Subject: Column palletizing robot cell for carton lines

Dear colleagues,

Our customers stack filled cartons by hand and can't find people for it. We want to offer them a column palletizing robot cell with its infeed conveyor and fence, 150 cells a year. The works cost should stay under €30,000 without the control cabinet, which our controls supplier delivers. All the robot's leads must plug in at its base.

Cartons are 450 x 355 mm and 250 to 365 mm high. One lift weighs up to 100 kg. They arrive on a line 710 mm above the floor and go onto two pallets, 1,150 x 1,350 mm and 175 mm high, up to 2.0 m above the floor. We need 240 cartons an hour, placed to within 1 mm either way, over two shifts (4,000 hours a year) for ten years. The halls are dry, but full of carton dust.

The cell has to fit a bay of 7 x 5 m with 4.0 m of headroom. Many halls are on upper floors, so it may weigh 2,000 kg at most without goods. The site gives three-phase 380 V, 6.5 kW, and air at 6 bar. Customers change grippers, so the tool face must follow ISO 9409-1-125-6-M10.

Pallet trucks come in from the rear, which stays open; the site fits a light curtain there. People walk past the other three sides. Guarding is to ISO 13857, and the fence must take a push of 300 N at 1.5 m height.

The builder is a steel fabrication and machining shop. It has no foundry and no budget for patterns or press tools. Its milling table takes 2 m; anything longer goes to a hired machine by the hour.

Please send us a design.

Kind regards,
Product management

The designer's answer:

## What the pallets ask of the arm

With the infeed in front of the column and a pallet at either side, the right pallet's centre lies 1,610 mm beside the column's axis and 455 in front of it. Its far corner is then √(2,185² + 1,130²) = 2,460 mm away, so the wrist gets a radius of 2,500.

A 250 carton on a 175 pallet puts the gripping face at 425 mm; the top layer puts it at 2,000. A stroke of 1,990 takes the face from 364 to 2,354.

The lift carries an estimated 413 kg with payload, or 4,050 N. The tilting moment at the base is estimated at 5.8 kNm.

## Arm, lift and swing

| Choice | Options | Decision |
|---|---|---|
| Reach | Boom sliding through the column; jointed arm | To reach near and far cartons, the boom pushes about 1.1 m out behind the column. The other stack starts 0.89 m from the axis, so they collide on low layers. The jointed arm folds sideways. |
| Lift | Belt; ball screw; rack | A broken belt drops the load past the motor's brake. A 40 x 20 screw, 2.3 m long, must turn at 1,700 rpm but, fixed at one end and supported at the other, whirls near 1,250. The rack has neither trouble. |
| Swing | Hollow reducer on the axis; pinion on a toothed slewing ring | The cable bundle is over 100 mm wide and needs a large, dear hollow reducer. The ring is bearing and last gear stage in one, with a 390 bore for cables. |

Elbow and wrist turn about vertical axes, so only the lift motor works against gravity. A counterweight would add hundreds of kilograms to a mass-limited cell. The lift motor's 43 Nm brake holds alone: 4,050 N x 0.036 m / 10 = 14.6 Nm.

## Four axes

| Axis | Drive | Rated / peak | Speed | Need |
|---|---|---|---|---|
| Swing | 2 kW, 25:1, then 150/25 teeth | 1,300 / 1,950 Nm | 80°/s | about 1,320 kg·m² stretched and loaded (131 x 2.5² + 78 x 2² + 204 x 0.8² + 667 x 0.3²): 0.95 s to full speed at peak |
| Lift | 3 kW, 10:1, 24-tooth pinion, module 3 | 5,040 / 12,100 N | 565 mm/s | 4,050 N to hold |
| Elbow | 1.5 kW, cycloidal 129:1 | 740 / 2,200 Nm | 93°/s | about 204 kg·m²: 0.45 s at rated torque |
| Wrist | 0.75 kW, cycloidal 81:1 | 155 / 340 Nm | 180°/s | carton about 3 kg·m² |

Swing and lift share one size of planetary gearbox. The lift loads it most: 12.1 / cos 20° = 12.9 kN at the pinion, against 15 kN.

Tooth play matters at this reach. On the ring's 300 mm pitch radius, 0.16 mm of backlash is 1.3 mm at the tool. So the swing gearbox's plate pivots on a dowel, and an eccentric moves the pinion up to 0.6 mm either way. Set to 0.08, with runout and gearbox play, it leaves about 0.46 mm each way.

## A column that stays upright

The column is a 350 x 400 x 8 box, 3,000 long. It is sized for stiffness: 5.8 kNm over 2,460 mm turns its top by 5.8e6 x 2,460 / (210,000 x 2.8e8) = 0.24 mrad, about 0.6 mm at the wrist, before its hatches are counted.

Two size 35 rails carry four blocks, 220 apart across and 510 in height. Ribs behind the carriage's edges keep the arm's moment from tilting the block seats. Bellows and side strips keep carton dust off the track.

The inner link is a 180 x 120 x 8 box, the outer one 140 x 100 x 5. The inner link's seam to the elbow cup is the most tired weld: an estimated range of 54 MPa against 65 for ten million cycles, still to be tested. It is welded through, and its toes are ground at the corners.

## Holding a carton from above

The foam pad has 56 cells of 54 x 24. At 0.6 bar of vacuum they hold 56 x 1,274 mm² x 0.06 MPa = 4,280 N, over four times the payload. Two 1 mm metering holes feed each cell, so an uncovered cell costs little vacuum. Carton dust is drawn in too, and no filter guards the ejector yet: one must be added, or tests must show that the blow-off keeps the holes clear.

## What a fabrication shop can make 150 times

The price aim and the missing foundry settle the structure: cut plate and stock section, welded, with the seats milled afterwards. Castings would need patterns.

| Pieces | Material | Process and what it asks |
|---|---|---|
| Floor frame, drum, column, carriage, links, stand, fence | S235 | Plate cut flat, section sawn, welded; stock left on the seats |
| Turntable | S235 | Cut, milled, column land ground |
| Swing dog | S355 | Cut from plate; bends in a crash and is changed |
| Pinions | 16MnCr5 | Turned, broached, hobbed, case-hardened, bore and teeth ground |
| Gripper plates, vacuum body, motor adapter | 6061-T6 | Cut, milled or turned; light out on the arm |
| Tool flange | 304 | Turned, drilled, slotted |
| Robot covers, fence clamps | DC01 | Cut; drum cover rolled, clamps folded |
| Conveyor channels, guides, guards | 304 | Cut and folded; no paint for cartons to rub off |
| Pad and gasket | Foam, EPDM | Cut from sheet |

The column exceeds the 2 m table. Its rail seats, rack seat and foot are therefore milled in one clamping on the hired machine, which also makes them square to each other.

Motors, gearboxes, reducers, slewing ring, rails, rack, cable chain, ejector with valves and conveyor rollers are bought.

## Cables through a turning column

Ten cables and an air hose start at the base. They hang in a loop in the drum, rise on the swing axis and are clamped again in the column, so the swing only twists them. At a coupling plate behind a service hatch, seven leads and the hose plug into the run through the cable chain. The twisting part and the bending part can be renewed separately. Conduit arches cross elbow and wrist; the wrist's limits that axis to 140° each way.

## Infeed and fence

Eleven chained rollers carry cartons along a side guide to an end stop, where a photo eye reports them. Telescopic legs match the line.

Fence posts are 40 x 60 x 2 tube. The 300 N push gives 450 Nm at the floor, or 73 MPa.

The mesh is 30 x 50 of 3 mm wire. Behind its openings of 27 x 47 mm, ISO 13857 asks for 200 mm. A mesh that passes an arm would ask for 850; at full radius that takes 2 x (2,790 + 850) = 7,280 mm across, more than the bay's 7 m.

The panels start 60 mm above the floor; under a gap of 250 a person could crawl in. An arm still fits under, which asks for 850 mm. The cartons on the pallets lie at least 896 mm inside the side panels.

## Building and servicing it

1. Drum with slewing ring and turntable goes on the floor frame, then the column.
2. Lower harness, swing drive, rails and rack follow.
3. The carriage hangs on a lock block by two M10 until the lift drive is on. The same screws hold it in service.
4. Links, gripper, cables and covers come next, then conveyor and fence.

The inner ring's screws are reached through a hatch in the drum.

## Check against the brief

| Target | Verdict |
|---|---|
| 100 kg | Lift force suffices, and so does the vacuum in steady lifting. To be tested: the pad's hold in a hard stop with the load off centre, the seam, and the wrist bearings, estimated at 1,060 Nm against a 1,660 Nm rating the supplier must confirm |
| Carton heights, 2.0 m stack | Met: 364 to 2,354 mm. In a top layer of 365 cartons the far ones must go first, as a carton would pass 11 mm too low over its neighbours |
| 240 an hour | To be tested. Top layer: 2 x (2.0 s swing + 1.8 s lift) = 7.6 s of 15 |
| ±1 mm | To be tested; swing play takes 0.46, and the play of elbow and wrist must still be added. The straight rollers don't press a carton against the side guide, so the infeed also needs a pusher, which isn't drawn |
| Ten years | To be tested. About 1.5 m of lift a carton makes 14,400 km; the blocks are estimated at 15,000, with hardly any reserve. The carriage needs longer blocks before release, and the lives of gearboxes, reducers and slewing ring must be worked out |
| 7 x 5 m, 4.0 m | Met: 6.06 x 4.47 m over post feet and conveyor; the elbow's arch tops out near 3.57 m |
| 2,000 kg | Met by estimate without the control cabinet: 1,650 kg, or about 1,780 by adding up the pieces. That leaves 220 kg for the control cabinet, whose mass its supplier must state |
| 710 mm line | Met: 709, adjustable |
| 380 V, 6.5 kW | To be tested; the nameplates add up to 7.45 kW, so the axes can't all run at full power together. The cabinet caps its draw from the mains at 6.5 kW and slows the axes before they pass it, which may cost cycle time |
| 6 bar, plugs at the base | Air met. Plugs missed by one lead: the earth is screwed on, and needs a plug too unless product management accepts the screw. The conveyor has its own socket |
| Tool face | Met; another gripper must bring its own stop dog for the wrist |
| 300 N push | Met by the posts at 73 MPa, and by their feet with little to spare: about 210 of 235 MPa if one anchor holds alone. The anchors are the site's. The mesh is still to be tested under this push |
| ISO 13857 | Missed at the infeed: its opening is 1,660 high, so a person can get in beside the cartons. As it stands, the site must guard that opening. Before release the infeed needs a guard that lets only cartons through, which the model doesn't have yet. Still to be worked out are how it tells a carton from a person, and whether the 530 mm from the fence to the carton at the end stop are enough for the arm's stopping time. The rest of the fence meets its distances with the zone monitor set as below |
| €30,000 | Not costed; welded stock section, shared gearbox size and a single hired milling set-up serve it. Prices of the bought parts and the shop's hours must be added up first |

The left side's panels stand only 36 mm outside a carton's sweep at full radius. That keeps the cell narrow, but safety rests on the cabinet's zone monitor, which must keep the arm in front of the last posts until the rear is guarded. It must also stop arm and carton 400 mm short of the fence, as ISO 13857 asks where people can reach over a fence 2,250 high, and 850 mm from the gap at the floor. The pallets end 780 mm inside the fence and their cartons further in, so there is room, but every carton's path is still to be tried in this zone. At rest the model's arm is stretched out over the infeed, with the gripper only about 370 mm from the front panels. Before release the rest position must be drawn back by folding the elbow, which the model doesn't have yet.

design.py (build123d, millimetres) builds the pieces and their assembly, and ends with product, the parts list, where each made piece names the folder of its shop programs. Part 1 of 6:

FILE: design.py
"""Four-axis column palletizer with its infeed conveyor, two pallets and fence."""

import math
from dataclasses import dataclass
from functools import cache
from types import SimpleNamespace as Size

from build123d import *


X, Y, Z = Vector(1, 0, 0), Vector(0, 1, 0), Vector(0, 0, 1)
STAND = (Align.CENTER, Align.CENTER, Align.MIN)
HANG = (Align.CENTER, Align.CENTER, Align.MAX)
PITCH = {3: 0.5, 4: 0.7, 5: 0.8, 6: 1.0, 8: 1.25, 10: 1.5, 12: 1.75, 16: 2.0, 20: 2.5}
CLEAR = {3: 3.4, 4: 4.5, 5: 5.5, 6: 6.6, 8: 9, 10: 11, 12: 13.5, 16: 17.5}
COUNTER = {8: (15, 8.5), 10: (18, 11), 12: (20, 13)}  # counterbores for cap screws: diameter, depth
FIT = 0.06  # play of a pilot in its bore, taken off the pilot
WELD_GAP = 0.2
LEAD_IN = 0.5
EDGE_BREAK = 0.5  # the chamfer on long cut edges that a hand meets
# Small pieces are tumbled; all other cut edges are dressed to 0.3 with a flap disc, along with the welds, before the coat. That isn't drawn
MARK = Size(d=4, deep=2)  # two dimples stand one over the other at an axis's zero


@dataclass
class Holes:
    """Like holes, entered from a face: drilled, tapped or reamed."""
    face: Plane
    at: list
    d: float
    depth: float
    kind: str = "drill"
    blind: bool = False
    counter: tuple = None
    sink: float = 0
    fine: float = 0

    @property
    def pitch(self):
        return self.fine or PITCH[self.d]

    @property
    def core(self):
        return round(self.d - self.pitch, 1) if self.kind == "tap" else self.d

    @property
    def drilled(self):
        return self.depth + (3 * self.pitch if self.blind and self.kind == "tap" else 0)


def top(z):
    return Plane.XY.offset(z)


def under(z):
    return Plane((0, 0, z), X, -Z)


def polar(r, angle):
    return r * math.cos(math.radians(angle)), r * math.sin(math.radians(angle))


def circle_of(d, count, start=0):
    return [polar(d / 2, start + 360 * k / count) for k in range(count)]


def grid(dx, dy, nx=2, ny=2, about=(0, 0)):
    return [(about[0] + dx * (i - (nx - 1) / 2), about[1] + dy * (j - (ny - 1) / 2)) for j in range(ny) for i in range(nx)]


def mirrored(half):
    """A whole outline from its right half."""
    return half + [(-x, y) for x, y in reversed(half)]


def flipped(points):
    """The same places, seen from the underside."""
    return [(x, -y) for x, y in points]


# ---------------------------------------------------------------- axes
SWING_POSE = 7
ELBOW_R, WRIST_R = 1375, 2500
SWING_TRAVEL, LIFT_UP, LIFT_DOWN, ELBOW_TRAVEL = 350, 100, 1890, 280
WRIST_TRAVEL = 280  # the gripper's conduit can't pass the outer link; half a turn gives a carton every lie
PAYLOAD_KG = 100

# ---------------------------------------------------------------- floor frame and drum
LUG = Size(w=110, t=20, reach=110, tail=200, hole=22, anchor=60, x=495, jack=50)  # a levelling screw at its tip; the hole for an M20 floor anchor and the tail under the beams
FRAME = Size(side=1120, w=100, h=60, wall=4, r=8)
DECK = Size(side=1100, t=20, hole=880, corner=10, z=LUG.t + FRAME.h)
FLANGE = Size(d=1100, hole=800, t=15, bolts=circle_of(1000, 8), z=DECK.z + DECK.t)  # every second hole takes a bolt
DRUM = Size(d=840, wall=10, h=292, z=FLANGE.z + FLANGE.t)
DRUM_IN = DRUM.d - 2 * DRUM.wall
SEAT = Size(t=20, hole=470, sunk=2, outer=616, z=318)  # the plate that carries the slewing ring
RIB = Size(t=8, reach=160, toe=12, angles=range(0, 360, 60))
SOCKET_BOX = Size(w=200, h=150, wall=5, r=10, long=85, y=395, z=205, t=5, angle=150)  # between two ribs, and clear of the base's bolts
SOCKET_BOX.half = math.degrees(math.asin((SOCKET_BOX.w / 2 + WELD_GAP) / (DRUM_IN / 2)))
BOX_EAR = Size(w=25, h=120, t=10, screws=grid(0, 90, 1, 2))  # the socket plate is screwed to two of these
CLAMP_SHELF = Size(w=150, long=180, t=8, below=54, clamp=155)  # on the socket plate's back: the lower harness clamp comes out with the plate
DRUM_HATCH = Size(angle=30, half=18, h=150, z=215, cover=(22, 180), t=2, screws=(20, 110))  # to the inner ring's screws and the harness's loop; widths are half angles
SOCKET = Size(w=140, h=43, t=5, high=28, cut=(112, 35), screws=(130, 32), at=[(-18, 32), (-18, -32)])  # size 24B housing
AIR_INLET = Size(d=20, pitch=1.5, at=(73, 0))
EARTH = Size(d=5, base=(73, 48), conveyor=(-60, 0))  # screws for the cabinet's earth leads
SWING_STOP = Size(w=40, h=75, t=40, z=368, screws=[(0, -22), (0, 22)], dowel=(16, 45))
STOP_BACK = math.sqrt((DRUM.d / 2) ** 2 - (SWING_STOP.w / 2) ** 2)  # from the drum's axis to the edges of the stop's hollow back
DOG = Size(t=25, y=430, finger=20, root=38, drop=92, taper=25, rise=85, bar=40, window=140, w=300, foot=30, screws=260, r=10)
BUMPER = Size(d=20, h=5, stud=6, long=9)  # on the dogs of swing and wrist
HARNESS = Size(w=146, deep=56, h=40, ways=grid(18, 18, 6, 2, (0, 28)), screws=grid(126, 0, 2, 1), screw=8, z=1560,  # split clamp with a rubber insert for each lead
               leads=(8, 7, 8, 8, 7, 8, 12, 0, 12, 11, 9, 12))
HOSE_WAY = len(HARNESS.leads) - 1
LEAD_CLAMP = Size(w=64, deep=44, h=20, ways=grid(18, 0, 2, 1, (0, 22)), screws=grid(48, 0, 2, 1), screw=4, leads=(12, 8), y=140)  # the same for two leads, in column and gripper
LOOP = Size(r=120, z=215)  # the harness hangs in this bend in the drum, and rises from it on the swing axis

# ---------------------------------------------------------------- swing drive
# Ring and pinion have ground teeth, with 0.16 of backlash at the drawn centres. The gearbox's plate pivots on one dowel, and an eccentric at its other end
# moves the pinion 0.6 in or out. It is set to 0.08 at the ring's high spot: with runout and the gearbox's minute of arc, that is 0.46 each way at the tool.
SLEW = Size(m=4, teeth=150, backlash=0.08, race=490, play=0.25, bore=390, h=46, step=10, z=SEAT.z + SEAT.t - SEAT.sunk, outer=circle_of(540, 18), inner=circle_of(436, 18),
            ports=[polar(218, a) for a in (10, 170)], nipple=52)
RING_SLEEVE = Size(d=24, hole=13, h=16)  # under the heads of the inner ring's screws, which go up through the ring and so clamp five diameters
TABLE = Size(d=720, hole=360, t=24.5, stock=25, sunk=2, land=596, web=21, z=SLEW.z + SLEW.step + SLEW.h - 2)
SPY = Size(d=60, at=polar(285, 150), squeeze=0.8)  # the ring's teeth are greased through it, and its outer screws are reached
SWING_PINION = Size(m=4, teeth=25, backlash=SLEW.backlash, face=44, hub=70, long=90)
SWING_CENTRE = SLEW.m * (SLEW.teeth + SWING_PINION.teeth) / 2
GEARBOX = Size(side=142, t=28, pilot=130, pilot_h=15, bearing=90, neck=50, collar=30, shaft=40, long=110, key=12, key_top=23, screws=circle_of(165, 4, 45))  # planetary, size 142
# A pinion slides onto its keyed shaft by hand (H7 on h7), so no press loads the gearbox's bearings. The end screw clamps it against the collar,
# and retaining compound takes up the play of bore and key: at the lift's peak it is sheared by 2.2 MPa.
PINION = Size(bore_long=GEARBOX.long - GEARBOX.collar + 1, play=0.02, keyway=23.3, recess=54, chamfer=1)
END_WASHER = Size(d=52, t=8)
SWING_PLATE = Size(w=240, h=150, t=24, stock=25, r=30, screws=grid(184, 88), pivot=(-92, 0), sunk=1, margin=3)  # sunk, margin: of its milled seat on the foot
ECCENTRIC = Size(d=16, h=25, across=18, head=8, throw=1.2, at=(92, 0))
PINION_WAY = 116

# ---------------------------------------------------------------- motors: IEC-style servo flanges
SWING_MOTOR = Size(side=130, t=12, long=270, cap=(96, 55), pilot=110, rim=5, socket=23, circle=145, screw=8, shaft=(22, 55), torque=9.55, rpm=2000, ratio=25, gearbox=190, plate=(45, 65, 140))
LIFT_MOTOR = Size(side=180, t=18, long=270, cap=(150, 70), pilot=114.3, rim=3.2, socket=23, circle=200, screw=12, shaft=(35, 65), torque=19.1, rpm=1500, ratio=10, gearbox=120, plate=(55, 60, 150))
ELBOW_MOTOR = Size(side=130, t=12, long=200, cap=(96, 55), pilot=110, rim=5, socket=23, circle=145, screw=8, shaft=(22, 55), torque=7.16, rpm=2000, ratio=129, plate=(45, 65, 135))
WRIST_MOTOR = Size(side=80, t=8, long=125, cap=(78, 35), pilot=70, rim=3, socket=17, circle=90, screw=6, shaft=(19, 35), torque=2.39, rpm=3000, ratio=81, plate=(32, 60, 60))
SHIELD = Size(long=10, seam=1, round=55)  # a seam runs round each end shield; the lift motor's rear one is round. A motor's plate: width, length and place of its rating plate
MOTOR_SOCKET = Size(pitch=1, long=16, pad=6)
PLUG = Size(d=32, long=62, tail=65, thread=23, grip=MOTOR_SOCKET.long)
STRAIGHT_PLUG, SMALL_PLUG = Size(d=32, long=80, tail=0, thread=23, grip=MOTOR_SOCKET.long), Size(d=22, long=45, tail=0, thread=17, grip=MOTOR_SOCKET.long)
SENSOR_PLUG = Size(d=16, long=40, tail=0, thread=12, grip=9)  # M12
FITTING = Size(thread=16, pitch=1.5, long=8, across=19, h=25)  # cable glands and the hose's push-in fitting

# ---------------------------------------------------------------- column
FOOT = Size(d=872, t=25, sunk=2.5, seat=(590, 724), hole=220, z=TABLE.z + TABLE.t - 2.5, bolts=[polar(330, a) for a in range(135, 406, 30)], dowels=circle_of(660, 2), dowel=12)
FOOT_TAB = Size(y=460, notch=(130, 426))  # carries the dog
COLUMN = Size(w=350, deep=400, wall=8, r=16, h=3000, front=-150, z=FOOT.z + FOOT.t)
COLUMN_Y, COLUMN_REAR, COLUMN_TOP = COLUMN.front + COLUMN.deep / 2, COLUMN.front + COLUMN.deep, COLUMN.z + COLUMN.h
WINDOW = Size(w=105, h=225, r=10, y=125, z=645)
HATCH = Size(w=110, h=130, r=10, y=140, z=2320, cover=(170, 190), t=2, screws=grid(140, 140))
HAND_HOLE = Size(d=80, y=160, z=2070)
SERVICE = Size(w=250, h=400, r=20, y=COLUMN_Y, z=1730, cover=(300, 450), t=2, screws=grid(276, 190, 2, 3))  # hatch in the left wall, at the upper clamp and the couplings
CLAMP_BAR = Size(long=COLUMN.deep - 2 * (COLUMN.wall + WELD_GAP), t=8, h=40)  # across the column: it holds the upper harness clamp on the swing axis
COUPLING_PLATE = Size(w=100, long=CLAMP_BAR.long + WELD_GAP, t=5, z=1790, at=grid(50, -50, 2, 4, (0, -35)))  # the leads of the cable chain plug in here; the last but one is the hose
COUPLING = Size(d=30, long=50, across=27, nut=5)
COUPLING_THREAD = COUPLING_PLATE.t + COUPLING.nut + PLUG.grip
UNION = Size(across=24, below=22, above=28)
CAP = Size(t=8, r=8)
GUSSET = Size(t=12, h=590, foot=105, tip=18, holes=[(42, 70), (38, 195)], hole=38, side_y=-75, rear_x=150)
RAIL = Size(w=34, h=29, long=2760, pitch=80, count=35, x=110, z=1920, counter=(14, 12))  # size 35 profile rail
RAIL_PAD = Size(w=50, t=30, seat=27, long=RAIL.long + 20)
BLOCK = Size(w=70, h=55, gap=7.5, steel=80, long=112, screws=grid(50, 50), port=25, z=(2550, 3060))  # size 35 ball block, greased from its top
LIFT_PINION = Size(m=3, teeth=24, backlash=0.12, face=50, hub=60, long=PINION.bore_long, way=86)
RACK = Size(m=3, teeth=236, w=29, h=29, hole_x=9, pitch=125, count=18, below=208)  # below: teeth under the pinion
RACK_PAD = Size(w=30, t=40, seat=34, shoulder=9, long=2230)
BUFFER = Size(d=60, h=60, stud=15, y=-240, reach=120, beyond=10)  # it is met beyond the stroke and gives 30
LOCK = Size(w=40, h=80, reach=75, deep=30)  # two M10 through the carriage's spare holes hang it on this block while its drive is off
FELT = Size(m=LIFT_PINION.m, teeth=18, backlash=0, face=30, bore=12, neck=15, stud=7, angle=30, gallery=14)  # runs in the lift pinion, which carries its grease to the rack
SWITCH = Size(d=12, long=95, x=55, gap=2, beyond=5)  # it trips between the stroke's end and the buffer
BOARD = Size(w=84, h=56, t=1.6, r=2, screws=grid(76, 48), hole=3.2, off=8, standoff=4.2, row=18, valves=(-27, -9), sensors=(9, 27))

# ---------------------------------------------------------------- carriage and bellows
BLOCK_SEAT = Size(deep=3, start=185, r=10, play=2, outer=1)  # the left blocks lie against their inner shoulders
CARRIAGE = Size(w=320, h=640, t=25, skim=2, band=(2545, 3025), z=2800, back=COLUMN.front - RAIL_PAD.seat - BLOCK.h + BLOCK_SEAT.deep, spare=[(0, 3080), (0, 3035)], small=(-55, 3060))
CARRIAGE_FACE = CARRIAGE.back - CARRIAGE.t + CARRIAGE.skim  # the milled band under root flange and lift plate
CARRIAGE_LOW, CARRIAGE_HIGH = CARRIAGE.z - CARRIAGE.h / 2, CARRIAGE.z + CARRIAGE.h / 2
CARRIAGE_RIB = Size(t=12, h=70, long=620, bevel=6)  # behind each edge, so that the arm's moment doesn't tilt the blocks' seats
LIFT_Z = 2635
LIFT_PLATE = Size(w=316, h=170, t=25, r=4, screws=grid(224, 110), dowels=grid(224, 0, 2, 1))
SIDE_STRIP = Size(w=94, h=620, t=2, screws=[(0, -200), (0, 0), (0, 200)], nipple=17)
BELLOWS = Size(w=340, front=-300, back=-156, web=27, skin=0.8, pleats=48, open=3, open_pitch=40, sagged=(10, 12, 16, 22, 30, 36))
BELLOWS_FRAME = Size(t=2, leg=22, band=-230, notch=(66, -274), screws=[(-100, -240), (100, -240)])
LIFT_ENDS = (CARRIAGE_LOW - LIFT_DOWN, CARRIAGE_HIGH + LIFT_UP)
BUFFER_Z = [z + s * (BUFFER.beyond + BUFFER.h) for z, s in zip(LIFT_ENDS, (-1, 1))]
RACK_LONG = RACK.teeth * math.pi * RACK.m
RACK_Z = LIFT_Z - RACK.below * math.pi * RACK.m + RACK_LONG / 2
RACK_BACK = -(LIFT_PINION.m * LIFT_PINION.teeth / 2 + RACK.h - RACK.m)
SWITCH_Z = [z + s * SWITCH.beyond for z, s in zip(LIFT_ENDS, (-1, 1))]
LOCK_Z = sum(z for _, z in CARRIAGE.spare) / 2

# ---------------------------------------------------------------- inner link
INNER = Size(w=180, h=120, wall=8, r=12, z=2945, gland=925, leads=(1090, 70), side_hole=620)  # hot-finished box section
ROOT = Size(w=270, h=235, t=19, stock=20, r=6, z=2902, screws=grid(230, 50, 2, 4, (0, -12)), dowels=[(-115, 102), (115, 102)])
ROOT_FACE = CARRIAGE_FACE - ROOT.t
FLARE = Size(t=10, long=200, tip=6, z=2983)
KEEL = Size(w=120, h=80, wall=4, r=8, long=690, mitre=55, t=4)
CUP = Size(d=300, wall=12, h=150, z=2875)
CUP_BAND = Size(wall=20, z=(55, 134), taper=14)  # between ring and rim the wall is thicker, and keeps the cup round under the link's pull
CUP_RING = Size(t=24, stock=25, z=CUP.z - 2)
ELBOW_STOP = Size(r=(170, 235), h=35, half=14, meet=ELBOW_TRAVEL / 2 + 0.5)  # its ends lie on radii of the elbow, half this side and that
STOP_PAD = Size(w=64, h=30, t=36, r=207, screws=grid(36, 0, 2, 1))  # polyurethane
PAD_ANGLE = 180 - ELBOW_STOP.meet - ELBOW_STOP.half
CABLE_WAY = 50

# ---------------------------------------------------------------- elbow drive: cycloidal reducer of size 160
RV = Size(d=280, t=20, pilot=204, up=18, body=225, down=50, out=180, face=60, spigot=80, case=circle_of(254, 12, 15), output=circle_of(130, 6), dowel=[polar(65, 30)])
ADAPTER = Size(d=244, t=12, body=190, h=58, spigot=5, screws=circle_of(226, 6))
GREASE = Size(thread=10, way=6, long=8, at=circle_of(160, 2))  # in at a nipple, out at a plug
SEAL = Size(cord=3, deep=2.4, wide=3.6)

# ---------------------------------------------------------------- outer link and wrist
HUB = Size(d=290, wall=14, h=161, relief=(278, 12), z=CUP_RING.z - RV.t - 2 - 161)  # the wall carries the link's flanges; it is relieved for the reducer's screws
HUB_FLOOR = Size(t=24, stock=25, seat=190, z=CUP_RING.z - RV.face - 24, posts=circle_of(210, 3, 90))
HUB_COVER = Size(d=260, t=2, post=95, across=10)
OUTER = Size(w=140, h=100, wall=5, r=10, z=2795, glands=(1880, 2170), leads=(2300, 50))
WEB = Size(t=10, x=53, long=690, root=53, tip=8)
WRIST_CUP = Size(d=180, wall=8, h=127, z=2743)
WRIST_FLOOR = Size(t=19, stock=20, z=WRIST_CUP.z - 2)
WRIST_GEAR = Size(d=159, t=12, pilot=135, high=37, body=104, up=114, down=28, carrier=112, bearings=(-24, -4), out=80, face=34,
                  case=circle_of(147, 16), output=circle_of(60, 8, 22.5), dowel=[polar(30, 0)])
WRIST_DOG = Size(w=20, deep=25, h=58, r=106, meet=WRIST_TRAVEL / 2 + 2)
WRIST_STOP = Size(w=118, t=20, r=(70, 125))
TOOL = Size(d=160, t=16, h=28, cone=(110, 92), grip=4, pilot=80, recess=12, screws=circle_of(125, 6, 30), dowel=[polar(62.5, 0)])  # ISO 9409-1-125-6-M10
TOOL_Z = WRIST_FLOOR.z - WRIST_GEAR.face + TOOL.grip - TOOL.h
GLAND = Size(side=100, t=10, d=78, h=22, seat=4, screws=grid(76, 76))
SLEEVE = Size(d=66, collar=5, wall=5, thread=63, pitch=1.5)
# Corrugated polyamide, each with the height of its end sleeves. The wrist's carries only hose and signal cable, and bends on 3.5 diameters at the ends of the range.
ELBOW_CONDUIT, WRIST_CONDUIT = Size(d=56, sleeve=55), Size(d=40, sleeve=40)
LANE = 12.5  # from lead to lead in a bundle
# In each gland the sleeve squeezes a slit rubber insert onto the leads; it reaches through the link's wall and keeps them off the edge
GLAND_INSERT = Size(d=61, below=10, squeeze=1, wrist={(0, 0): 12, (1, 0): 8})
GLAND_INSERT.elbow = {**GLAND_INSERT.wrist, (-1, 0): 9, (-1, 1): 7, (-1, -1): 7}

# ---------------------------------------------------------------- cable chain
CHAIN = Size(w=105, t=50, wall=1.5, x=365, y=-380, r=185, z=1780, link=58, bend=10, moving=19, fixed=4, pin=16, screws=grid(76, 22, about=(0, -25)), comb=(7, 13, 18))
CHAIN_FIXED_Y = CHAIN.y + 2 * CHAIN.r
CHAIN_ENDS = (CHAIN.z + CHAIN.moving * CHAIN.link, CHAIN.z + CHAIN.fixed * CHAIN.link)
CHAIN_ARM = Size(side=60, wall=3, r=6, end=425, slot=(100, 46), z=(2935, 2080))
ARM_FLANGE = Size(w=100, h=76, t=6, screws=grid(82, 50))
CHAIN_TAB = Size(w=115, h=145, t=4, drop=70)
ARM_GUSSET = Size(t=8, foot=100, h=190, tip=8)
ARM_Y = (CHAIN.y - CHAIN.t / 2 + CHAIN_ARM.side / 2, CHAIN_FIXED_Y + CHAIN.t / 2 - CHAIN_ARM.side / 2)

# ---------------------------------------------------------------- gripper
GRIP_TOP = Size(w=210, deep=250, t=17, spigot=3, shelf=110, gland=-180, r=10, side=(-105, -35, 35, 105))
TENON = Size(w=36, h=9, reach=5, at=(-70, 70), mortise=(46, 5.5), r=3.5, play=0.05)  # each cheek hangs on two of the top's tenons
CHEEK = Size(t=10, h=364, waist=165, knee=130, ankle=45, hole=(45, 165, 45), ties=[(-55, 65), (55, 65)], feet=[(-55, 20), (55, 20)], covers=(150, 330))
PAD_Z = TOOL_Z - CHEEK.h
TIE = Size(d=20)
RED_BAR = Size(w=25, h=40, screws=(-72, 72))
GRIP_COVER = Size(h=215, t=1.5, board=235)
SHELF_GUSSET = Size(t=3, foot=50, h=80, tip=4, x=50)
CHEEK_RIB = Size(t=10, h=130, tip=3)
HOSE_SLOT = Size(w=28, h=60, r=12, at=(-20, 175))
CLAMP_TAB = Size(w=70, long=45, t=4, clamp=30)  # inside the front cover: hose and cable are clamped behind their slot
PAD = Size(w=450, deep=270, r=12, t=30, rim=25, edge=8, plenum=6, plate=10, foam=25, ports=grid(30, 30, 14, 8), jet=1, mouth=(4, 7))
CELL = Size(w=54, deep=24, r=5, at=grid(60, 30, 7, 8))  # at 0.6 bar of vacuum the foam's cells hold 4,280 N
GASKET = Size(t=2, step=9, squeezed=1.6, play=0.5)  # in a step inside the rim's screws
PAD_SCREWS = grid(105, PAD.deep - 2 * PAD.edge, 5, 2) + grid(PAD.w - 2 * PAD.edge, 84)
PAD_FACE = PAD_Z - PAD.t - PAD.plate - PAD.foam
EJECTOR = Size(w=130, deep=50, h=50, x=-30, port=16, seal=22, screws=[(-55, 0), (55, 0)])
VALVES = Size(w=60, deep=76, h=40, coils=grid(0, 22, 1, 2, (-12, 0)), coil=45, inlet=(17, 0), screws=[(0, -30), (0, 30)])  # flanged to the ejector's end
VALVES.x = EJECTOR.x + (EJECTOR.w + VALVES.w) / 2
VACUUM_SWITCH = Size(at=(-60, -90), thread=10, d=24, h=42)

# ---------------------------------------------------------------- conveyor
CONVEYOR = Size(x=255, y=-2890, w=876, long=1460, legs=1100)
CHANNEL = Size(t=3, r=3, z=615, h=90, foot=45, lip=45, screw_x=413, lip_x=468, lip_y=400)
ROLLER = Size(d=50, axle=15, z=684, pitch=127, count=11, sprocket=49, rows=(378, 356), chain=(11, 9))
LEG = Size(side=80, wall=4, r=8, z=145, top=520, cap=15, sole=20, bolts=(375, 430))
INSERT = Size(side=70, wall=5, r=10, z=300, taps=(320, *LEG.bolts, 485))  # slides in the leg; its screws draw it against the leg's front wall
LEG_PLAY = (LEG.side - INSERT.side) / 2 - LEG.wall
BRACE = Size(side=60, wall=5, r=10, z=(175, 335), stretcher=565, holes=120)
LEVELLER = Size(d=130, stem=16, h=165, anchors=circle_of(96, 2, 90), hole=13)
GUIDE = Size(t=3, r=3, z=715, h=148, lip=25, y=(-710, 680), screw_z=790, spacer=55, washer=(30, 6.4, 1.5))
GUIDE_BRACKET = Size(t=6, r=12, w=40, h=175, foot=45)
GUARD = Size(t=2, r=2, z=748, inner=340, foot=41)  # its inner wall comes down to the rollers' axles
TRAY = Size(top=ROLLER.z - 1, outer=430, end=684, notch=ROLLER.d + 4, window=(20, 76), window_y=639)  # shuts the chains in from below; tray and guard close round each roller
END_STOP = Size(t=5, r=5, z=622, h=295, y=685, wing=45, eye=(100, 160), bolts=[(30, 15), (30, 61)])  # eye: from the side guide, and up
GUIDE_X = GUIDE.t - CONVEYOR.w / 2  # the face that the cartons run along
DRIVE_PLATE = Size(w=860, h=140, t=6, z=481, travel=12)  # the gear motor slides in slots to tension its chain
GEARMOTOR = Size(side=100, x=300, long=120, motor=(96, 190), screws=grid(76, 76))
LINE_BOX = Size(w=120, h=80, deep=60, x=-200, screws=grid(96, 56))
DRIVE_GUARD = Size(x=(362, 391, 428), deep=96, z=(432, 614), screws=grid(0, 50, 1, 2, (412, 0)))  # x: inner edge, outer wall, end of its flange
EYE_LONG = 60
DRIVE_FACE = CONVEYOR.legs / 2 + LEG_PLAY + LEG.side / 2 + DRIVE_PLATE.t
CONVEYOR_DRIVE_Y = DRIVE_FACE + GEARMOTOR.side / 2

# ---------------------------------------------------------------- fence, pallets, cartons
FENCE = Size(x=170, y=-3100, h=2250, low=60, gate=1660, clamps=(515, 1980), gate_clamps=(1765, 2140))  # both side runs stand outside the sweep of a carton
POST = Size(w=40, deep=60, wall=2, r=4)  # a corner post is square
POST_FOOT = Size(t=12, arm=46, holes=[(0, -63), (56, 0), (-56, 0), (0, 93)], hole=13)
CLAMP = Size(t=2, r=2, h=40, gap=1, screw=6.3, pilot=5)  # the gap between the ears of clamp and strap lets their bolts squeeze the post
PANEL = Size(tube=25, wall=1.5, r=3, wide=1450, gate=1210, front=700, side=820, off=CLAMP.t + CLAMP.r)
MESH = Size(upright=3, cross=3, pitch=(30, 50), set_in=0.3, lap=4)  # its openings stop an arm at the thumb
PALLET = Size(w=1150, deep=1350, h=175, deck=50, skin=6, foot=(170, 200), right=(1610, -455), left=(-1465, -540))
CARTON = Size(long=450, wide=355, h=365, gap=4, layers=3)

# ---------------------------------------------------------------- hole patterns, in each piece's own frame
def zero_mark(d, z):
    """On the left side of a round piece."""
    return Holes(Plane((-d / 2, 0, z), Y, -X), [(0, 0)], MARK.d, MARK.deep, blind=True)


def round_hatch(r, z, d, depth, kind="drill"):
    """The screw holes at both ends of the drum's cover, entered at radius r about height z."""
    outs = [Vector(polar(1, DRUM_HATCH.angle + s * DRUM_HATCH.screws[0])) for s in (-1, 1)]
    return [Holes(Plane(out * r + Z * z, Z.cross(out), out), grid(0, DRUM_HATCH.screws[1], 1, 2), d, depth, kind) for out in outs]


def clamp_holes(clamp):
    return Holes(Plane((0, clamp.deep, 0), X, Y), clamp.screws, CLEAR[clamp.screw], clamp.deep)


def clamp_taps(clamp, t, at=(0, 0)):
    return Holes(top(t), [(at[0] + x, at[1]) for x, _ in clamp.screws], clamp.screw, t, "tap")


def dowel_slot(at, d):
    """It lies on a radius, along x: the dowel in it only clocks the piece."""
    return Size(at=at, w=d + FIT / 2, long=d + 3)


def pad_seat(s):
    """The face of the pad block that a stop pad lies on."""
    along, out = (Vector(s * x, y) for x, y in (polar(1, 90 - PAD_ANGLE), polar(1, -PAD_ANGLE)))
    return Plane(along * STOP_PAD.r - out * STOP_PAD.t + Z * (STOP_PAD.h / 2 + 1), along, out)


DRUM_MARK, FOOT_MARK = zero_mark(DRUM.d, DRUM.h - 10), zero_mark(FOOT.d, FOOT.t / 2)
CUP_MARK, HUB_MARK = zero_mark(CUP.d, 10), zero_mark(HUB.d, HUB.h - 20)
WRIST_MARK, TOOL_MARK = zero_mark(WRIST_CUP.d, 10), zero_mark(TOOL.d, TOOL.t / 2)
BEAM_HOLE = Holes(Plane((0, FRAME.h / 2, 0), X, Y), [(FLANGE.bolts[0][0] - (FRAME.side - FRAME.w) / 2, 0)], 20, FRAME.wall)  # room for the tap
LUG_TAP = Holes(top(LUG.t), [(0, 0)], 16, LUG.t, "tap")
DECK_TAPS = Holes(top(DECK.t), FLANGE.bolts, 16, DECK.t, "tap")
FLANGE_HOLES = Holes(top(FLANGE.t), FLANGE.bolts, 18, FLANGE.t)
DRUM_FRONT = Plane((0, -DRUM.d / 2, SWING_STOP.z - DRUM.z), X, -Y)
DRUM_TAPS = Holes(DRUM_FRONT, SWING_STOP.screws, 12, DRUM.wall + 1, "tap")
DRUM_DOWEL = Holes(DRUM_FRONT, [(0, 0)], SWING_STOP.dowel[0], DRUM.wall + 1, "ream")
STOP_HOLES = Holes(top(SWING_STOP.t), SWING_STOP.screws, CLEAR[12], SWING_STOP.t, counter=(20, 14))
STOP_DOWEL = Holes(top(SWING_STOP.t), [(0, 0)], SWING_STOP.dowel[0], SWING_STOP.t, "ream")
SEAT_CLAMP_HOLES = Holes(top(SEAT.t), circle_of(740, 6, 30), CLEAR[6], SEAT.t)  # it is held by these while it is milled
SEAT_TAPS = Holes(top(SEAT.t - SEAT.sunk), SLEW.outer, 12, SEAT.t - SEAT.sunk, "tap")
DRUM_COVER_TAPS = round_hatch(DRUM.d / 2, DRUM_HATCH.z - DRUM.z, 6, DRUM.wall + 1, "tap")
DRUM_COVER_HOLES = round_hatch(DRUM.d / 2 + DRUM_HATCH.t, 0, CLEAR[6], DRUM_HATCH.t + 1)
BOX_EAR_PLACES = grid(SOCKET_BOX.w + BOX_EAR.w, 0, 2, 1)
BOX_EAR_TAPS = Holes(top(BOX_EAR.t), BOX_EAR.screws, 6, BOX_EAR.t, "tap")
SOCKET_PLATE_HOLES = Holes(top(SOCKET_BOX.t), [(x, y) for x, _ in BOX_EAR_PLACES for _, y in BOX_EAR.screws], CLEAR[6], SOCKET_BOX.t)
CLAMP_SHELF_TAPS = clamp_taps(HARNESS, CLAMP_SHELF.t, (0, CLAMP_SHELF.clamp))
CLAMP_BAR_TAPS = [clamp_taps(clamp, CLAMP_BAR.t, (COLUMN_Y - y, 0)) for clamp, y in ((HARNESS, 0), (LEAD_CLAMP, LEAD_CLAMP.y))]
CLAMP_TAB_TAPS = clamp_taps(LEAD_CLAMP, CLAMP_TAB.t, (0, CLAMP_TAB.clamp))
UNION_HOLE = Holes(top(COUPLING_PLATE.t), [COUPLING_PLATE.at[-2]], AIR_INLET.d + 0.5, COUPLING_PLATE.t)
COUPLING_HOLES = Holes(top(COUPLING_PLATE.t), [at for at in COUPLING_PLATE.at if at not in UNION_HOLE.at], PLUG.thread + 0.5, COUPLING_PLATE.t)
SOCKET_TAPS = Holes(top(SOCKET_BOX.t), [p for c in SOCKET.at for p in grid(*SOCKET.screws, about=c)], 4, SOCKET_BOX.t, "tap")
AIR_HOLE = Holes(top(SOCKET_BOX.t), [AIR_INLET.at], AIR_INLET.d + 0.5, SOCKET_BOX.t)
BASE_EARTH_TAP = Holes(top(SOCKET_BOX.t), [EARTH.base], EARTH.d, SOCKET_BOX.t, "tap")
SOCKET_HOLES = Holes(top(SOCKET.t), grid(*SOCKET.screws), CLEAR[4], SOCKET.t)
SLEW_HOLES = Holes(top(SLEW.h), SLEW.outer, CLEAR[12], SLEW.h, counter=COUNTER[12])
SLEW_INNER_HOLES = Holes(under(SLEW.step), flipped(SLEW.inner), CLEAR[12], SLEW.h)
SLEW_PORTS = Holes(top(SLEW.step + SLEW.h), SLEW.ports, GREASE.thread, GREASE.long + 2, "tap", True, fine=1)
NIPPLE_WAYS, SPY_HOLE = Holes(top(FOOT.t), SLEW.ports, 18, FOOT.t), Holes(top(FOOT.t), [SPY.at], SPY.d, FOOT.t)  # through foot and turntable
TABLE_RING_TAPS = Holes(top(TABLE.web), SLEW.inner, 12, TABLE.web - TABLE.sunk, "tap")
TABLE_CLAMP_HOLES = Holes(top(TABLE.t), circle_of(696, 6), CLEAR[6], TABLE.t)  # it is held by these while it is milled
TABLE_TAPS = Holes(top(TABLE.t), FOOT.bolts, 12, TABLE.t, "tap")
TABLE_DOWELS = Holes(top(TABLE.t), FOOT.dowels, FOOT.dowel, TABLE.t, "ream")
FOOT_HOLES = Holes(top(FOOT.t), FOOT.bolts, CLEAR[12], FOOT.t, counter=COUNTER[12])
FOOT_DRAINS = Holes(top(FOOT.t), grid(COLUMN.w - 70, COLUMN.deep - 70, about=(0, COLUMN_Y)), CLEAR[6], FOOT.t)
FOOT_DOWEL = Holes(top(FOOT.t), FOOT.dowels[:1], FOOT.dowel, FOOT.t, "ream")
FOOT_SLOT = dowel_slot(FOOT.dowels[1], FOOT.dowel)  # the second dowel only clocks the foot, so the two pitches needn't agree
FOOT_WAY = Holes(top(FOOT.t), [(0, 0)], FOOT.hole, FOOT.t)
FOOT_TAPS = Holes(top(FOOT.t), [(x, y + SWING_CENTRE) for x, y in SWING_PLATE.screws] + grid(DOG.screws, 0, 2, 1, (0, DOG.y + DOG.t / 2)), 12, FOOT.t, "tap")
FOOT_PIVOT = Holes(top(FOOT.t - SWING_PLATE.sunk), [(SWING_PLATE.pivot[0], SWING_CENTRE)], 10, 17, "ream", True)
FOOT_ECCENTRIC_TAP = Holes(FOOT_PIVOT.face, [(ECCENTRIC.at[0] + ECCENTRIC.throw, SWING_CENTRE)], 8, 14, "tap", True)
FOOT_FRAME_TAPS = Holes(top(FOOT.t), BELLOWS_FRAME.screws, 5, 10, "tap", True)
DOG_TAP = Holes(Plane((DOG.finger / 2, 0, DOG.t / 2), Y, X), [(SWING_STOP.z - COLUMN.z, 0)], BUMPER.stud, DOG.finger, "tap")
DOG_HOLES = Holes(Plane((0, DOG.foot, DOG.t / 2), X, Y), grid(DOG.screws, 0, 2, 1), CLEAR[12], DOG.foot)
COLUMN_SIDE = Plane((COLUMN.w / 2, -COLUMN_Y, -COLUMN.z), Y, X)  # along it: y and z of the robot
COLUMN_WAYS = [Holes(COLUMN_SIDE, [(HAND_HOLE.y, HAND_HOLE.z)], HAND_HOLE.d, COLUMN.wall), Holes(COLUMN_SIDE, [(ARM_Y[1], CHAIN_ARM.z[1])], CABLE_WAY, COLUMN.wall)]
HATCH_TAPS = Holes(COLUMN_SIDE, [(HATCH.y + x, HATCH.z + y) for x, y in HATCH.screws], 6, COLUMN.wall, "tap")
SERVICE_SEAT = Plane((-COLUMN.w / 2, SERVICE.y - COLUMN_Y, SERVICE.z - COLUMN.z), -Y, -X)
SERVICE_TAPS = Holes(SERVICE_SEAT, SERVICE.screws, 6, COLUMN.wall, "tap")
SERVICE_HOLES = Holes(top(SERVICE.t), SERVICE.screws, CLEAR[6], SERVICE.t)
SWITCH_TAPS = Holes(Plane((0, -COLUMN.deep / 2, -COLUMN.z), X, -Y), [(SWITCH.x, z) for z in SWITCH_Z], SWITCH.d, COLUMN.wall, "tap", fine=1)
HATCH_HOLES = Holes(top(HATCH.t), HATCH.screws, CLEAR[6], HATCH.t)
HATCH_STANDOFFS = Holes(top(HATCH.t), BOARD.screws, BOARD.standoff, HATCH.t, "ream")
BOARD_HOLES = Holes(top(BOARD.t), BOARD.screws, BOARD.hole, BOARD.t)
CAP_TAPS = Holes(top(CAP.t), BELLOWS_FRAME.screws, 5, CAP.t, "tap")
RAIL_PLACES = grid(0, RAIL.pitch, 1, RAIL.count)
RAIL_HOLES = Holes(top(RAIL.h), RAIL_PLACES, CLEAR[8], RAIL.h, counter=RAIL.counter)
RAIL_TAPS = Holes(top(RAIL_PAD.seat), RAIL_PLACES, 8, 15, "tap", True)
BLOCK_TAPS = Holes(top(BLOCK.h), BLOCK.screws, 8, 12, "tap", True)
RACK_HOLES = Holes(top(RACK.w), grid(0, RACK.pitch, 1, RACK.count, (RACK.hole_x, 0)), CLEAR[8], RACK.w, counter=(14, 9))
RACK_DOWEL = Holes(top(RACK.w), [(RACK.hole_x, 0)], 8, RACK.w, "ream")
RACK_WALL = RACK_PAD.shoulder - RACK_PAD.w / 2  # on the pad: the shoulder that the rack's back lies against
RACK_TAPS = Holes(top(RACK_PAD.seat), [(RACK_WALL + x, y) for x, y in RACK_HOLES.at], 8, 19, "tap", True)
RACK_PAD_DOWEL = Holes(top(RACK_PAD.seat), [(RACK_WALL + RACK.hole_x, 0)], RACK_DOWEL.d, 14, "ream", True)
LOCK_HOLES = Holes(top(LOCK.reach), [(x, z - LOCK_Z) for x, z in CARRIAGE.spare], CLEAR[10], LOCK.deep, blind=True)
BUFFER_TAP = Holes(top(0), [(0, BUFFER.y)], 10, 20, "tap", True)
CARRIAGE_FRONT = Plane((0, -CARRIAGE.z, CARRIAGE.t))  # along it: x and z of the robot
BLOCK_PLACES = [(x, z) for z in BLOCK.z for x in (-RAIL.x, RAIL.x)]
BLOCK_ENDS = [math.copysign(1, z - CARRIAGE.z) for _, z in BLOCK_PLACES]
CARRIAGE_HOLES = Holes(CARRIAGE_FRONT, [(x + u, z + v) for x, z in BLOCK_PLACES for u, v in BLOCK.screws], CLEAR[8], CARRIAGE.t, counter=(15, 10.5))
CARRIAGE_GREASE_TAPS = Holes(CARRIAGE_FRONT, [(x, z + s * BLOCK.port) for (x, z), s in zip(BLOCK_PLACES, BLOCK_ENDS)], GREASE.thread, CARRIAGE.t, "tap", fine=1)
FELT_X, FELT_RISE = polar(FELT.m * (LIFT_PINION.teeth + FELT.teeth) / 2, FELT.angle)
FELT_Y = LIFT_Z + FELT_RISE - CARRIAGE.z
FELT_TAP = Holes(under(0), [(FELT_X, -FELT_Y)], GREASE.thread, FELT.stud + 2, "tap", True, fine=1)
FELT_NIPPLE_TAP = Holes(Plane((CARRIAGE.w / 2, FELT_Y, FELT.gallery), Y, X), [(0, 0)], GREASE.thread, GREASE.long + 2, "tap", True, fine=1)
FELT_GALLERY = Holes(FELT_NIPPLE_TAP.face, [(0, 0)], FELT_NIPPLE_TAP.core, math.floor(CARRIAGE.w / 2 - FELT_X) - 1, blind=True)  # from the nipple in the right edge to the felt's axle
CARRIAGE_SMALL_HOLE = Holes(CARRIAGE_FRONT, [CARRIAGE.small], CLEAR[6], CARRIAGE.t)
CARRIAGE_ROOT_TAPS = Holes(CARRIAGE_FRONT, [(x, ROOT.z + y) for x, y in ROOT.screws], 12, CARRIAGE.t, "tap")
CARRIAGE_DOWELS = Holes(CARRIAGE_FRONT, [(x, ROOT.z + y) for x, y in ROOT.dowels] + [(x, LIFT_Z + y) for x, y in LIFT_PLATE.dowels], 10, CARRIAGE.t, "ream")
CARRIAGE_PLATE_TAPS = Holes(CARRIAGE_FRONT, [(x, LIFT_Z + y) for x, y in LIFT_PLATE.screws] + CARRIAGE.spare, 10, CARRIAGE.t, "tap")
CARRIAGE_END_TAPS = [Holes(Plane((0, s * CARRIAGE.h / 2, CARRIAGE.back - BELLOWS_FRAME.screws[0][1]), X, Y * s), [(x, 0) for x, _ in BELLOWS_FRAME.screws], 5, 10, "tap", True) for s in (-1, 1)]
CARRIAGE_SIDE_TAPS = [Holes(Plane((s * CARRIAGE.w / 2, 0, CARRIAGE.t / 2), Z * -s, X * s), SIDE_STRIP.screws, 5, 10, "tap", True) for s in (-1, 1)]
STRIP_HOLES = Holes(top(SIDE_STRIP.t), SIDE_STRIP.screws, CLEAR[5], SIDE_STRIP.t)
STRIP_NIPPLE_HOLE = Holes(top(SIDE_STRIP.t), [(CARRIAGE.t / 2 - FELT.gallery, FELT_Y)], SIDE_STRIP.nipple, SIDE_STRIP.t)
BELLOWS_HOLES = Holes(top(BELLOWS_FRAME.t), BELLOWS_FRAME.screws, CLEAR[5], BELLOWS_FRAME.t)
GEARBOX_TAPS = Holes(under(0), GEARBOX.screws, 10, 20, "tap", True)
GEARBOX_HOLES = Holes(under(0), GEARBOX.screws, CLEAR[10], LIFT_PLATE.t, counter=COUNTER[10])
SHAFT_TAP = Holes(under(-GEARBOX.long), [(0, 0)], 12, 28, "tap", True)
END_WASHER_HOLE = Holes(top(END_WASHER.t), [(0, 0)], CLEAR[12], END_WASHER.t, sink=26.9)
SWING_PLATE_HOLES = Holes(top(SWING_PLATE.t), SWING_PLATE.screws, 15, SWING_PLATE.t)  # oversize, for the eccentric's throw; their screws hold 30 kN by friction against the teeth's 6.9
SWING_PLATE_PIVOT = Holes(top(SWING_PLATE.t), [SWING_PLATE.pivot], FOOT_PIVOT.d, SWING_PLATE.t, "ream")
SWING_PLATE_SLOT = Size(at=ECCENTRIC.at, w=ECCENTRIC.d, long=ECCENTRIC.d + 5)
ECCENTRIC_HOLE = Holes(top(ECCENTRIC.h + ECCENTRIC.head), [(ECCENTRIC.throw, 0)], 8.2, ECCENTRIC.h + ECCENTRIC.head)
LIFT_PLATE_HOLES = Holes(top(LIFT_PLATE.t), LIFT_PLATE.screws, CLEAR[10], LIFT_PLATE.t)
LIFT_PLATE_DOWELS = Holes(top(LIFT_PLATE.t), LIFT_PLATE.dowels, 10, LIFT_PLATE.t, "ream")  # with the shoulders of rails, blocks and rack they fix the mesh
ROOT_HOLES = Holes(top(ROOT.t), ROOT.screws, CLEAR[12], ROOT.t)
ROOT_DOWELS = Holes(top(ROOT.t), ROOT.dowels, 10, ROOT.t, "ream")
INNER_TOP = Plane((0, INNER.h / 2, ROOT_FACE), X, Y)  # along it: x and y of the robot
INNER_RIGHT, INNER_LEFT = (Plane((s * INNER.w / 2, -INNER.z, ROOT_FACE), Z * -s, X * s) for s in (1, -1))
INNER_GLAND_TAPS = Holes(INNER_TOP, [(x, y - INNER.gland) for x, y in GLAND.screws], 5, INNER.wall, "tap")
INNER_ARM_TAPS = Holes(INNER_RIGHT, [(ARM_Y[0] + x, CHAIN_ARM.z[0] + y) for x, y in ARM_FLANGE.screws], 6, INNER.wall, "tap")
ARM_FLANGE_HOLES = Holes(top(ARM_FLANGE.t), ARM_FLANGE.screws, CLEAR[6], ARM_FLANGE.t)
TAB_HOLES = Holes(top(CHAIN_TAB.t), CHAIN.screws, CLEAR[5], CHAIN_TAB.t)
CHAIN_TAPS = Holes(top(0), CHAIN.screws, 5, 8, "tap")
PAD_BLOCK_TAPS = [Holes(pad_seat(s), STOP_PAD.screws, 6, 14, "tap", True) for s in (-1, 1)]
STOP_PAD_HOLES = Holes(top(STOP_PAD.t), STOP_PAD.screws, CLEAR[6], STOP_PAD.t, counter=(11, STOP_PAD.t - 5))
RING_CASE_TAPS = Holes(under(0), RV.case, 12, CUP_RING.t, "tap")
RING_ADAPTER_TAPS = Holes(top(CUP_RING.t), ADAPTER.screws, 8, CUP_RING.t, "tap")
RV_HOLES = Holes(under(-RV.t), RV.case, CLEAR[12], RV.t)
RV_TAPS = Holes(under(-RV.face), RV.output, 16, 28, "tap", True)
RV_DOWEL = Holes(under(-RV.face), flipped(RV.dowel), 10, 16, "ream", True)
ADAPTER_HOLES = Holes(top(ADAPTER.t), ADAPTER.screws, CLEAR[8], ADAPTER.t)
ADAPTER_TAPS = Holes(top(ADAPTER.h), circle_of(ELBOW_MOTOR.circle, 4, 45), 8, 20, "tap", True)
GREASE_TAPS = Holes(top(ADAPTER.h), GREASE.at, GREASE.thread, GREASE.long + 2, "tap", True, fine=1)
GREASE_WAYS = Holes(top(ADAPTER.h), GREASE.at, GREASE.way, ADAPTER.h + ADAPTER.spigot)
HUB_HOLES = Holes(under(0), RV.output, CLEAR[16], HUB_FLOOR.t)
HUB_DOWEL = Holes(top(HUB_FLOOR.t), RV.dowel, 10, HUB_FLOOR.t, "ream")
HUB_POST_TAPS = Holes(under(0), flipped(HUB_FLOOR.posts), 6, HUB_FLOOR.stock, "tap")
HUB_COVER_HOLES = Holes(under(0), flipped(HUB_FLOOR.posts), CLEAR[6], HUB_COVER.t)
POST_TAP = Holes(under(-HUB_COVER.post), [(0, 0)], 6, 12, "tap", True)
OUTER_TOP = Plane((0, OUTER.h / 2, -ELBOW_R), X, Y)  # along it: x and y of the robot
OUTER_GLAND_TAPS = Holes(OUTER_TOP, [(x, y - r) for r in OUTER.glands for x, y in GLAND.screws], 5, OUTER.wall, "tap")

GLAND_HOLES = Holes(top(GLAND.t), GLAND.screws, CLEAR[5], GLAND.t)
WRIST_FLOOR_TAPS = Holes(under(0), WRIST_GEAR.case, 6, WRIST_FLOOR.t, "tap")
WRIST_GEAR_HOLES = Holes(under(-WRIST_GEAR.t), WRIST_GEAR.case, CLEAR[6], WRIST_GEAR.t)
WRIST_OUTPUT_TAPS = Holes(under(-WRIST_GEAR.face), WRIST_GEAR.output, 8, 15, "tap", True)
WRIST_DOWEL = Size(d=6, long=16, play=0.02)  # h8: pushed in by hand and set with retaining compound, so no press loads the reducer's bearings
WRIST_OUTPUT_DOWEL = Holes(under(-WRIST_GEAR.face), WRIST_GEAR.dowel, WRIST_DOWEL.d, 9, "ream", True)
TOOL_SLOT = dowel_slot(WRIST_GEAR.dowel[0], WRIST_DOWEL.d)  # the seat on the reducer centres the flange
WRIST_DOG_TAP = Holes(under(0), [(0, 0)], 12, 24, "tap", True)
WRIST_BUMPER_TAP = Holes(Plane((WRIST_DOG.w / 2, 0, WRIST_DOG.h - BUMPER.d / 2), Y, X), [(0, 0)], BUMPER.stud, WRIST_DOG.w, "tap")
WRIST_DOG_HOLE = Holes(top(GRIP_TOP.t), [(0, -WRIST_DOG.r)], CLEAR[12], GRIP_TOP.t)
TOOL_HOLES = Holes(under(TOOL.recess), WRIST_GEAR.output, CLEAR[8], TOOL.h - TOOL.recess - TOOL.grip)
TOOL_TAPS = Holes(under(0), TOOL.screws, 10, TOOL.t, "tap")
TOOL_DOWEL = Holes(under(0), TOOL.dowel, 10, TOOL.t, "ream")
GRIP_TOP_HOLES = Holes(under(0), TOOL.screws, CLEAR[10], GRIP_TOP.t)
GRIP_TOP_SLOT = dowel_slot(TOOL.dowel[0], TOOL_DOWEL.d)  # the spigot centres the gripper
GRIP_GLAND_TAPS = Holes(top(GRIP_TOP.t), [(x, y + GRIP_TOP.gland) for x, y in GLAND.screws], 5, GRIP_TOP.t, "tap")
GRIP_SIDE_TAPS = [Holes(Plane((s * GRIP_TOP.w / 2, 0, GRIP_TOP.t / 2), Y * s, X * s), [(y, 0) for y in GRIP_TOP.side], 8, 23, "tap", True) for s in (-1, 1)]
CHEEK_TOP_PLACES = [(y, CHEEK.h - GRIP_TOP.t / 2) for y in GRIP_TOP.side]
CHEEK_TOP_HOLES = Holes(top(CHEEK.t), CHEEK_TOP_PLACES, CLEAR[8], CHEEK.t)
CHEEK_TIE_HOLES = Holes(top(CHEEK.t), CHEEK.ties, CLEAR[8], CHEEK.t)
CHEEK_FOOT_HOLES = Holes(under(0), flipped(CHEEK.feet), CLEAR[8], CHEEK.t)
CHEEK_EDGE_TAPS = [Holes(Plane((s * GRIP_TOP.deep / 2, 0, CHEEK.t / 2), Z * -s, X * s), [(0, z) for z in CHEEK.covers], 4, 10, "tap", True) for s in (-1, 1)]
TIE_TAPS = [Holes(face, [(0, 0)], 8, 18, "tap", True) for face in (under(0), top(GRIP_TOP.w))]
RED_BAR_HOLES = Holes(Plane((0, RED_BAR.h, RED_BAR.w / 2), X, Y), [(x, 0) for x in RED_BAR.screws], CLEAR[8], RED_BAR.h, counter=COUNTER[8])
RED_BAR_TAPS = Holes(under(0), flipped(CHEEK.feet), 8, RED_BAR.w, "tap")
COVER_HOLES = Holes(top(GRIP_COVER.t), [(s * (GRIP_TOP.w + CHEEK.t) / 2, z) for z in CHEEK.covers for s in (-1, 1)], CLEAR[4], GRIP_COVER.t)
COVER_STANDOFFS = Holes(top(GRIP_COVER.t), [(x, y + GRIP_COVER.board) for x, y in BOARD.screws], BOARD.standoff, GRIP_COVER.t, "ream")
BODY_BAR_TAPS = Holes(top(PAD.t), [(s * (GRIP_TOP.w / 2 + CHEEK.t + RED_BAR.w / 2), y) for s in (-1, 1) for y in RED_BAR.screws], 8, 16, "tap", True)
BODY_UNIT_TAPS = Holes(top(PAD.t), [(x + u.x, y) for u in (EJECTOR, VALVES) for x, y in u.screws], 5, 12, "tap", True)
BODY_PORT = Holes(top(PAD.t), [(EJECTOR.x, 0)], EJECTOR.port, PAD.t - PAD.plenum)
BODY_SWITCH_TAP = Holes(top(PAD.t), [VACUUM_SWITCH.at], VACUUM_SWITCH.thread, PAD.t - PAD.plenum, "tap", fine=1)
BODY_RIM_HOLES = Holes(top(PAD.t), PAD_SCREWS, CLEAR[5], PAD.t, counter=(10, 9))
PORT_MOUTHS = Holes(under(0), PAD.ports, *PAD.mouth, blind=True)
PORT_HOLES = Holes(under(PAD.mouth[1]), PAD.ports, PAD.jet, PAD.plate - PAD.mouth[1])
PORT_TAPS = Holes(top(PAD.plate), PAD_SCREWS, 5, PAD.plate, "tap")  # the plate comes off with its foam on
EJECTOR_HOLES = Holes(top(EJECTOR.h), EJECTOR.screws, CLEAR[5], EJECTOR.h)
VALVE_HOLES = Holes(top(VALVES.h), VALVES.screws, CLEAR[5], VALVES.h)
VALVE_INLET = Holes(top(VALVES.h), [VALVES.inlet], FITTING.thread, FITTING.long + 3, "tap", True, fine=FITTING.pitch)
LEG_X = (CONVEYOR.w - LEG.side) / 2
LEG_CAP_TAPS = Holes(top(LEG.cap), [(CHANNEL.screw_x - LEG_X, y) for y in (-22, 22)], 8, LEG.cap, "tap")
LEG_FOOT_TAP = Holes(top(LEG.sole), [(0, 0)], LEVELLER.stem, LEG.sole, "tap")
LEG_HOLES = Holes(Plane((0, -LEG.side / 2, -LEG.z), X, -Y), [(0, z) for z in LEG.bolts], CLEAR[8], LEG.wall)
INSERT_TAPS = Holes(Plane((0, -INSERT.side / 2, -INSERT.z), X, -Y), [(0, z) for z in INSERT.taps], 8, INSERT.wall, "tap")
BRACE_TAPS = Holes(Plane((-BRACE.side / 2, 0, CONVEYOR.w / 2 - LEG.side), Z, -X), grid(BRACE.holes, 0, 2, 1), 8, BRACE.wall, "tap")  # for the strap that ties the stand to the next conveyor
ROLLER_Y = [y for _, y in grid(0, ROLLER.pitch, 1, ROLLER.count)]
CHANNEL_AXLE_HOLES = Holes(Plane((CONVEYOR.w / 2, 0, 0), Y, X), [(y, ROLLER.z) for y in ROLLER_Y], CLEAR[8], CHANNEL.t)
CHANNEL_LEG_HOLES = Holes(top(CHANNEL.z + CHANNEL.t), [(CHANNEL.screw_x, s * CONVEYOR.legs / 2 + y) for s in (-1, 1) for _, y in LEG_CAP_TAPS.at], CLEAR[8], CHANNEL.t)
CHANNEL_STOP_HOLES = Holes(CHANNEL_AXLE_HOLES.face, [(s * (END_STOP.y + y), END_STOP.z + z) for s in (-1, 1) for y, z in END_STOP.bolts], CLEAR[8], CHANNEL.t)
CHANNEL_LIP_HOLES = Holes(top(CHANNEL.z + CHANNEL.h), [(CHANNEL.lip_x, s * CHANNEL.lip_y) for s in (-1, 1)], CLEAR[6], CHANNEL.t)
TRAY_HOLES = Holes(top(CHANNEL.z + CHANNEL.t + GUARD.t), CHANNEL_LEG_HOLES.at, CLEAR[8], GUARD.t)
AXLE_TAPS = [Holes(Plane((0, 0, s * (CONVEYOR.w / 2 - CHANNEL.t)), X, Z * s), [(0, 0)], 8, 18, "tap", True) for s in (-1, 1)]
GUARD_HOLES = Holes(top(CHANNEL.z + CHANNEL.h + GUARD.t), CHANNEL_LIP_HOLES.at, CLEAR[6], GUARD.t)
BRACKET_X = CONVEYOR.w / 2 + GUIDE.spacer + GUIDE_BRACKET.t
BRACKET_HOLE = Holes(top(GUIDE_BRACKET.t), [(BRACKET_X - CHANNEL.lip_x, 0)], CLEAR[6], GUIDE_BRACKET.t)
BRACKET_TAP = Holes(Plane((GUIDE_BRACKET.t, 0, 0), Y, X), [(0, GUIDE.screw_z - CHANNEL.z - CHANNEL.h)], 6, GUIDE_BRACKET.t, "tap")
GUIDE_HOLES = Holes(Plane((GUIDE_X, 0, 0), Y, X), [(s * CHANNEL.lip_y, GUIDE.screw_z) for s in (-1, 1)], CLEAR[6], GUIDE.t)
SPACER_TAP = Holes(top(GUIDE.spacer), [(0, 0)], 6, 12, "tap", True)
END_STOP_HOLES = [Holes(Plane((s * (CONVEYOR.w / 2 - CHANNEL.t), 0, 0), Y * s, X * s), [(s * y, z) for y, z in END_STOP.bolts], CLEAR[8], END_STOP.t) for s in (1, -1)]
EYE_TAP = Holes(Plane((0, 0, 0), X, -Y), [(GUIDE_X + END_STOP.eye[0], END_STOP.eye[1])], SWITCH.d, END_STOP.t, "tap", fine=1)
DRIVE_PLATE_HOLES = Holes(top(DRIVE_PLATE.t), [(GEARMOTOR.x + x, y) for x, y in GEARMOTOR.screws], CLEAR[8], DRIVE_PLATE.t)
LINE_EARTH_TAP = Holes(under(0), [EARTH.conveyor], EARTH.d, DRIVE_PLATE.t, "tap")
DRIVE_GUARD_TAPS = Holes(under(0), DRIVE_GUARD.screws, 5, DRIVE_PLATE.t, "tap")
DRIVE_GUARD_HOLES = Holes(Plane((0, DRIVE_FACE + GUARD.t, DRIVE_PLATE.z), X, Y), DRIVE_GUARD.screws, CLEAR[5], GUARD.t)
LINE_BOX_HOLES = Holes(top(DRIVE_PLATE.t), [(LINE_BOX.x + x, y) for x, y in LINE_BOX.screws], CLEAR[5], DRIVE_PLATE.t)
LINE_BOX_TAPS = Holes(top(0), LINE_BOX.screws, 5, 12, "tap", True)
GEARMOTOR_TAPS = Holes(Plane((0, -GEARMOTOR.side / 2, 0), X, -Y), GEARMOTOR.screws, 8, 16, "tap", True)
